**Hand-over: spring channel nut for strut**

I visited a wholesaler who supplies electrical and pipe fitters. They want a spring nut for 41.3 x 41.3 mm strut channel. It gives a threaded anchor anywhere along the open slot and holds itself there while the fitter lays on a bracket and starts the bolt. Fitters work on ladders, with one hand free. The channel may run level or upright, with its slot facing any way.

**Must fit**
- 12 gauge channel to MFMA-4: slot 22.2 mm, wall and inturned lips 2.5 to 2.7 mm thick, 35.9 to 36.3 mm between the inside walls. The lips' edges are 31.7 mm above the inside floor.
- 1/2-13 UNC bolts and threaded rod, which may run on past the nut to the channel floor.

**Must do**
- Go in through the slot at any point, never from the channel's end, and come out again for reuse.
- Need no more than 15 N from a thumb, and push against the lips with at least 5 N once in place.
- Stay put while the bolt is tightened to 68 N m with one spanner.
- Match the channel's load table: 8.9 kN pull-out and 6.67 kN slip along the channel, per nut.
- Weigh no more than 60 g, since boxes of a hundred go up the ladder.
- Arrive as one item, with nothing to put together or lose.

**Where:** indoors, dry to occasionally damp, against galvanised channel. Loads are steady.

**Volume and price:** 1,000,000 a year. This is a cheap product, bought by the box, and cost comes first.

**Maker:** a bar and press-work shop. Its strip dies take 8 mm stock at most, and it won't punch a hole narrower than the stock is thick.

**Design reasoning**

**What the channel and the fitter ask**

The nut has to be narrower than 22.2 mm one way, and long enough the other way to reach under both lips. The lips' centres are 24.7 to 24.9 mm apart, so the bolt load hangs between two supports about 12.4 mm either side of its axis. There are three load cases:

- Pull-out of 8.9 kN bends the body across the channel.
- Slip of 6.67 kN acts along the lips.
- Tightening to 68 N m gives a preload of about 68 / (0.2 x 0.0127) = 26.8 kN. This is three times the pull-out load and the hardest case.

**1. An oblong that drops in and turns a quarter**

The body is 34.5 x 20 mm. Lengthwise it passes the slot with 2.2 mm to spare. Pressed below the lips and turned clockwise, it spans the channel.

The corners decide whether that works. With four square corners the diagonal is over 39 mm, and the nut can't turn between walls 35.9 mm apart. With four round corners it turns, but then spins with the bolt. So two opposite corners follow a 16.5 mm radius and the other two are nearly sharp, at R0.6. The rounded pair never reaches beyond the 34.5 mm length, which leaves 1.4 mm in the narrowest channel. The sharp pair measures 39.4 mm across and meets the walls about 5 to 6 degrees past square. Tightening turns the nut the same way, towards its stops.

**2. Half-inch bar, because strip is too thin**

Strip of 8 mm would suit the existing dies. On each side of the axis, half the load acts at the centroid of half the thread, 3.7 mm out. The moment is 4.45 kN x (12.4 - 3.7) mm = 38.7 N m. Beside the thread, 8 mm strip offers (20 - 11.5) x 8² / 6 = 91 mm³, so it sees about 430 MPa. Tightening rules it out: even in the alloy steel chosen below, with a core of 680 MPa, it would yield right through at 2 x 680 x (8.5 x 8² / 4) / 8.7 = 21 kN, short of the 26.8 kN preload.

Bar 12.7 mm thick offers 228 mm³ by the same sum. With the bevels, countersinks and spring seat counted, I estimate 230 MPa at the thread's mean diameter and 280 MPa at its roots. The next bar, 15.9 mm, would add about 14 g and break the 60 g limit.

Tightening also sets the steel. In mild steel, with a quenched core of 390 MPa or a little more, I estimate that the section beside the hole would yield right through at 27 to 30 kN, hardly above the 26.8 kN preload. Preload at a given torque can also run 30% high, which is 26.8 x 1.3 = 34.8 kN, and a body that folds can drop what hangs from it. So the body is 20MnCr5, a case-hardening alloy steel whose quenched core should yield at 680 MPa or more in this thickness. That lifts the lower figure to 27 x 680 / 390 = 47 kN.

The underside is flat for 22 mm and then curves up towards the ends, where little bending is left. The four long edges are bevelled 2.4 mm.

**3. Teeth, because friction falls short**

With smooth grooves, the nut would hold along the channel by friction alone: 26.8 kN x 0.15 = 4.0 kN, against 6.67 kN. The bracket's own grip isn't counted, as its finish is unknown. The teeth have to carry the rest.

Two grooves cross the top, 25 mm apart between centres. Before its edges are rounded, each is 5 mm wide at the mouth and 2 mm at the floor. It is 2.2 mm deep on the inner side and 1.5 mm on the outer, where the rim is lower. Each has three teeth rising towards its inner wall and four towards its outer wall, set in turn. Their ridges run across the lip and slope down to the far side, so one set bites the lip's inner edge and the other its outer edge. Even with no help from friction, the fourteen teeth would carry about 480 N each.

**4. A long, soft coil under the body**

The spring has to leave the bolt's path open. A leaf under the body would need a window of about 13 mm, leaving some 7 mm of a 20 mm strip. The free nut should also stand well above the slot, which takes about 15.5 mm of travel before it seats. An arm 34 mm long that gives 5 N after that travel would be about 0.33 mm thick and stressed to some 1,600 MPa when pressed down to turn. It would take a set.

A coil goes round the bolt. It is 1.0 mm wire on a 16.5 mm mean diameter, with 3.5 open turns and 1.25 closed turns at each end. The rate is 79,300 x 1⁴ / (8 x 16.5³ x 3.5) = 0.63 N/mm. It is 36.9 mm long when free.

| Position | Travel | Force |
|---|---|---|
| Seated on the lips | 15.5 mm | 9.8 N |
| Clear to turn | 18.5 mm | 11.7 N |
| Shut | 29 mm | 18 N |

Because the coil is soft, the last 3 mm adds only 1.9 N. With the spring's foot on the floor, the free nut stands nearly 10 mm above the slot, so the fitter can hold it while starting the push.

**5. Holding the spring without another piece**

Welding would soften the wire and burn the zinc. Staking would mean striking a hardened, plated body. Instead a ring 15.6 mm across stands under the body, 1.4 mm proud, with a groove 1.2 mm deep round it. The spring's closed top turns grip the ring and bear on the groove's floor.

The coiler winds these turns 0.8 mm smaller than the rest, though all the turns are drawn at one diameter. The grip is 0.9 mm on diameter, more than the coil's ±0.3 mm variation. The coil is left-handed, so drag at the foot during the clockwise setting turn winds it tighter on the ring.

**6. Thread**

The 1/2-13 thread runs right through the body and ring, 14.1 mm in all. It is countersunk to 13.6 mm on top to guide the bolt in, and to 13 mm where the bolt runs out. A bolt has 1.4 mm all round inside the spring.

**Making a million a year**

- **Nut body, alloy steel 20MnCr5.** Milling fourteen teeth per nut is too slow, while one coining stroke forms grooves, teeth and ring together.
  1. Saw slugs from 3/4 x 1/2 in bar, bought soft-annealed for coining.
  2. Coin cold in dies open at both ends, so that spare metal runs out lengthwise to 38 mm. Every form has to open along the stroke, hence the sloping groove walls and tooth flanks.
  3. Shear to 34.5 mm, cutting both kinds of corner.
  4. Drill 10.8 mm, since a punch that size is narrower than the bar is thick. Countersink, and tap 0.08 mm oversize to leave room for the zinc.
  5. Carbonitride, quench and temper in bulk, for a thin hard case on a tough core.
  6. Tumble, zinc plate, and bake against hydrogen.
- **Spring, spring steel.** Coil foot first from pre-galvanised hard-drawn wire and cut off. It then needs no pickling or plating.
- **Bought in:** bar and wire only. Bolt, fitting and channel are the customer's.

**Putting the two together**

1. Lay the body in a nest, grooves down.
2. Feed the spring onto a guide pin, smaller end towards the ring.
3. Press with a sleeve over the 0.5 mm lead-in until the top turns reach the groove's floor.
4. Tug the spring, gauge the thread, and pack by the hundred.

**Against the brief**

| Target | Verdict |
|---|---|
| Through a 22.2 mm slot | Met: body 20 mm, spring 17.5 mm |
| Turns and stops in 35.9 to 36.3 mm | Met: swings in 34.5 mm, stops on 39.4 mm |
| Comes out for reuse | Bolt out, press, turn back; the coil's hold on its ring during that turn is to be tested |
| Thumb force, 15 N at most | Met: 12.2 N at the turning depth with the slot facing down, where the thumb also lifts the nut's 0.5 N |
| Push on the lips, at least 5 N | Met: 9.3 N with the slot facing up, where the spring also carries the nut's 0.5 N |
| Holds itself in upright channel | Met: friction on the lips of 9.8 N x 0.15 = 1.5 N, against the nut's 0.5 N |
| 1/2-13 bolt or rod, running on | Met: open right through |
| 60 g at most | Met: about 50 g |
| Pull-out 8.9 kN | To be tested: about 280 MPa at worst, against 680 MPa or more expected of the quenched core |
| Slip 6.67 kN | To be tested in real channel |
| Tightening to 68 N m | To be tested: preload of 26.8 kN, or 34.8 kN at its highest, against about 47 kN to yield the body right through |
| Arrives as one item | To be tested: estimated 6 to 13 N to pull the spring off |
| Indoor damp | Zinc on both pieces; to be tested |
| A million a year | Not shown: cycle times for coining, drilling and tapping have to be worked out |
| Low cost | Not costed: the alloy bar, each operation and the die wear have to be priced before release |

**Weak spots still open**

- Full torque is the tightest case. At 26.8 kN I estimate 690 MPa at the thread's mean diameter and 840 MPa at its roots, so the steel yields a little there and the body may take a slight set. Before release it has to be tested at the highest preload, 34.8 kN.
- The alloy steel costs more than mild steel and loads the coining dies harder.
- Coining solid bar is unusual work for this press. How well the teeth and ring fill, and the slug's length, need a die trial.
- Turning the nut back for release loosens the coil on its ring, so only the grip holds it then.
- The spring isn't stress relieved after coiling. Shut, the wire reaches about 830 MPa, so set has to be checked.

design.py (build123d, millimetres) builds the pieces and their assembly, and ends with product, the parts list, where each made piece names the folder of its shop programs. Its other words: bodies: what moves as one, the first standing still; joins: how the copies of a body hold; joints: a tree, each at 0 in the pose drawn; springs: their two ends; order: each copy with the way it comes from, and how far; show: about six seconds of the product at work; stands: false if it is held, hung or bolted down; mounted: what a wall, door or bench holds; hosted: borne by the machine named in part_of; part_of: the larger machine; yearly: how many are made in a year; spec: the ratings, loads, sizes and flows of such a product; tools: tool points with their payload.

FILE: design.py
"""Spring channel nut, 1/2-13, for 41.3 mm strut."""
from math import sqrt

from build123d import *


# Body: strut nut for 41.3 x 41.3 channel (MFMA-4) with a mouth of 22.2, coined from 1/2 in bar
LENGTH, WIDTH, THICK = 34.5, 20, 12.7
TURN_R = 16.5  # two corners clear the channel's walls; the other two stop the quarter turn
BEVEL = 2.4
EDGE_R, STOP_CORNER_R = 1, 0.6
COINED_LENGTH = 38  # before the ends are sheared
SOLE, END_RISE = 22, 4  # the underside is flat this long, then curves up to the coined ends

# Toothed grooves for the channel's lips
GROOVE_CENTRES, GROOVE_MOUTH, GROOVE_FLOOR, GROOVE_DEPTH = 25, 5, 2, 2.2
RIM_DROP = 0.7
TOOTH_PITCH, TOOTH_WIDTH, TOOTH_HEIGHT = 4.5, 2.8, 1.35
INNER_TEETH, OUTER_TEETH = 3, 4

# Thread: 1/2-13 UNC-2B (ASME B1.1)
THREAD_D, THREAD_PITCH, COUNTERSINK_D = 12.7, 25.4 / 13, 13.6
EXIT_D = 13  # countersink where the bolt runs out

# Spring, wound left-handed, foot first; each run is (degrees, pitch)
WIRE, COIL_D = 1, 16.5
CLOSED_ARC, CLOSED_PITCH = 450, 1.05
OPEN_ARC, OPEN_PITCH = 1260, 9.5
RUNS = [(CLOSED_ARC, CLOSED_PITCH), (OPEN_ARC, OPEN_PITCH), (CLOSED_ARC, CLOSED_PITCH)]
FREE_LENGTH = WIRE + sum(arc / 360 * pitch for arc, pitch in RUNS)

# Spring joint: the closed top turns grip a ring under the nut, and the clockwise setting turn winds them tighter
GRIP = 0.8  # these turns are wound so much smaller than the rest, +/-0.3, and hold 6 to 13 N
RING_D = COIL_D - WIRE + 0.1
RING_HEIGHT, RING_LEAD_IN, RING_ROOT_R = 1.4, 0.5, 0.3
SEAT_WIDTH, SEAT_DEPTH = 1.5, 1.2  # groove round the ring
UNDERSIDE = FREE_LENGTH - SEAT_DEPTH

# Travel of the nut from the spring's free length
SEATED, CLEAR, SOLID = 15.5, 18.5, 29  # teeth on the channel's lips; free to turn under them; coils shut

# Working loads in newtons, bolted in 12 gauge channel; pull-out bends the quenched core beside the hole by 230 MPa
PULL_OUT, SLIP = 8900, 6670


def coined_bar():
    """The body before it is pierced and its ends are sheared, underside on z = 0."""
    end = COINED_LENGTH / 2
    floor, rim = THICK - GROOVE_DEPTH, THICK - RIM_DROP
    inner, outer = (GROOVE_CENTRES - GROOVE_MOUTH) / 2, (GROOVE_CENTRES + GROOVE_MOUTH) / 2
    wall = (GROOVE_MOUTH - GROOVE_FLOOR) / 2
    with BuildPart() as bar:
        # Bar with two grooves and a lower rim outside each
        with BuildSketch(Plane.YZ) as side:
            with BuildLine():
                Polyline((end, END_RISE), (end, rim), (outer, rim), (outer - wall, floor), (inner + wall, floor),
                         (inner, THICK), (0, THICK), (0, 0), (SOLE / 2, 0))
                TangentArc((SOLE / 2, 0), (end, END_RISE), tangent=(1, 0))
            make_face()
            fillet([v for v in side.vertices() if 0 < v.X < end and v.Y > END_RISE], EDGE_R)
            mirror(about=Plane.YZ)
        extrude(amount=WIDTH, both=True)

        # Teeth slope down from each wall in turn, and bite both edges of the channel's lip
        for root, tip, count in (inner, outer, INNER_TEETH), (outer, inner, OUTER_TEETH):
            with BuildPart(mode=Mode.PRIVATE) as tooth:
                with BuildSketch(Plane.XY.offset(floor)) as foot:
                    Polygon((-TOOTH_WIDTH / 2, root), (TOOTH_WIDTH / 2, root), (0, tip), align=None)
                loft([foot.sketch.face(), Vertex(0, root, floor + TOOTH_HEIGHT)])
            with PolarLocations(0, 2), GridLocations(TOOTH_PITCH, 0, count, 1):
                add(tooth.part)

        # Bevelled section
        with BuildSketch(Plane.XZ) as section:
            Rectangle(WIDTH, THICK, align=(Align.CENTER, Align.MIN))
            chamfer(section.vertices(), BEVEL)
            fillet(section.vertices(), EDGE_R)
        extrude(amount=COINED_LENGTH, both=True, mode=Mode.INTERSECT)

        # Ring for the spring, raised by coining the groove round it
        Cylinder(RING_D / 2 + SEAT_WIDTH, 2 * SEAT_DEPTH, mode=Mode.SUBTRACT)
        with BuildSketch(Plane.XY.offset(-RING_HEIGHT)):
            Circle(RING_D / 2)
        extrude(amount=RING_HEIGHT + SEAT_DEPTH)
        chamfer(bar.edges().sort_by(Axis.Z)[0], RING_LEAD_IN)
        fillet(bar.edges().sort_by_distance((0, RING_D / 2, SEAT_DEPTH))[0], RING_ROOT_R)
    return bar.part


def make_nut_body():
    x, y = WIDTH / 2, LENGTH / 2
    shoulder = y - TURN_R + sqrt(TURN_R**2 - x**2)
    with BuildPart() as body:
        add(coined_bar())

        with BuildSketch():
            with BuildLine():
                for s in (1, -1):
                    FilletPolyline((-s * x, -s * shoulder), (-s * x, s * y), (0, s * y), radius=STOP_CORNER_R)
                    RadiusArc((0, s * y), (s * x, s * shoulder), TURN_R)
            make_face()
        extrude(amount=THICK, both=True, mode=Mode.INTERSECT)

        # Thread, countersunk at both ends
        for mouth, d in (Plane.XY.offset(THICK), COUNTERSINK_D), (Plane.YX.offset(RING_HEIGHT), EXIT_D):
            with Locations(mouth):
                CounterSinkHole(THREAD_D / 2, d / 2, counter_sink_angle=90)
    return body.part


def make_spring():
    """At its free length, as sold; the channel gives it its preload."""
    angle, z = 0, WIRE / 2
    with BuildPart() as spring:
        for arc, pitch in RUNS:
            place = Pos(0, 0, z) * Rot(0, 0, angle)
            with BuildLine(mode=Mode.PRIVATE) as run:
                Helix(pitch, pitch * arc / 360, COIL_D / 2, lefthand=True)
            with BuildSketch(place * Plane.XZ.location), Locations((COIL_D / 2, 0)):
                Circle(WIRE / 2)
            sweep(path=place * run.wire(), is_frenet=True)
            angle, z = angle - arc, z + pitch * arc / 360
    return spring.part


if __name__ == "__main__":
    assembly = Compound(children=[
        Location((0, 0, UNDERSIDE)) * make_nut_body(),  # Nut body-1
        Location((0, 0, 0)) * make_spring(),  # Spring-1
    ])

product = {
    "name": "Spring channel nut for strut, 1/2-13",
    "yearly": 1000000,
    "part_of": "strut channel frame",
    "stands": False,
    "mounted": ["Spring-1"],  # its foot only bears on the channel's floor; lips and bolt hold the body
    "pieces": {
        "Nut body": {"folder": "nut_body", "material": "alloy steel 20MnCr5", "finish": "zinc steel"},
        "Spring": {"folder": "spring", "material": "spring steel", "finish": "zinc steel"},
    },
    # Only the spring's foot stands still; its top turns travel with the nut
    "bodies": {"foot": ["Spring-1"], "nut": ["Nut body-1"]},
    "joins": [["Nut body-1", "Spring-1", "press"]],
    # The channel guides the nut; the quarter turn that nut and spring make in it as one is left out
    "joints": [{"name": "press", "type": "slide", "on": "foot", "moves": "nut", "at": [0, 0, FREE_LENGTH],
                "axis": [0, 0, -1], "range": [0, SOLID], "hosted": True}],
    "springs": [{"copy": "Spring-1", "from": ["foot", [0, 0, 0]], "to": ["nut", [0, 0, FREE_LENGTH]]}],
    "order": [{"put": ["Nut body-1"]}, {"put": ["Spring-1"], "from": [0, 0, -1], "travel": 5}],
    "show": [{"move": {"press": CLEAR}, "seconds": 2}, {"move": {"press": SEATED}, "seconds": 1.5},
             {"move": {"press": CLEAR}, "seconds": 1}, {"move": {"press": 0}, "seconds": 1.5}],
    "spec": {
        "size": [LENGTH, WIDTH, None],
        "mates": [["Nut body-1", "strut nut"], ["Nut body-1", "1/2-13"]],
        # A spanner takes the bolt out; the nut is then pressed down and turned back by hand
        "swap": {"pull": [0, 0, 1], "grip": "Nut body-1", "release": "press", "live": False, "tools": True},
        # Both loads pass from the bolt through the body into the channel's lips, not through the spring
        "loads": [{"on": "Nut body-1", "newtons": PULL_OUT, "way": [0, 0, 1], "at": [0, 0, UNDERSIDE + THICK / 2]},
                  {"on": "Nut body-1", "newtons": SLIP, "way": [1, 0, 0], "at": [0, 0, UNDERSIDE + THICK]}],
    },
}
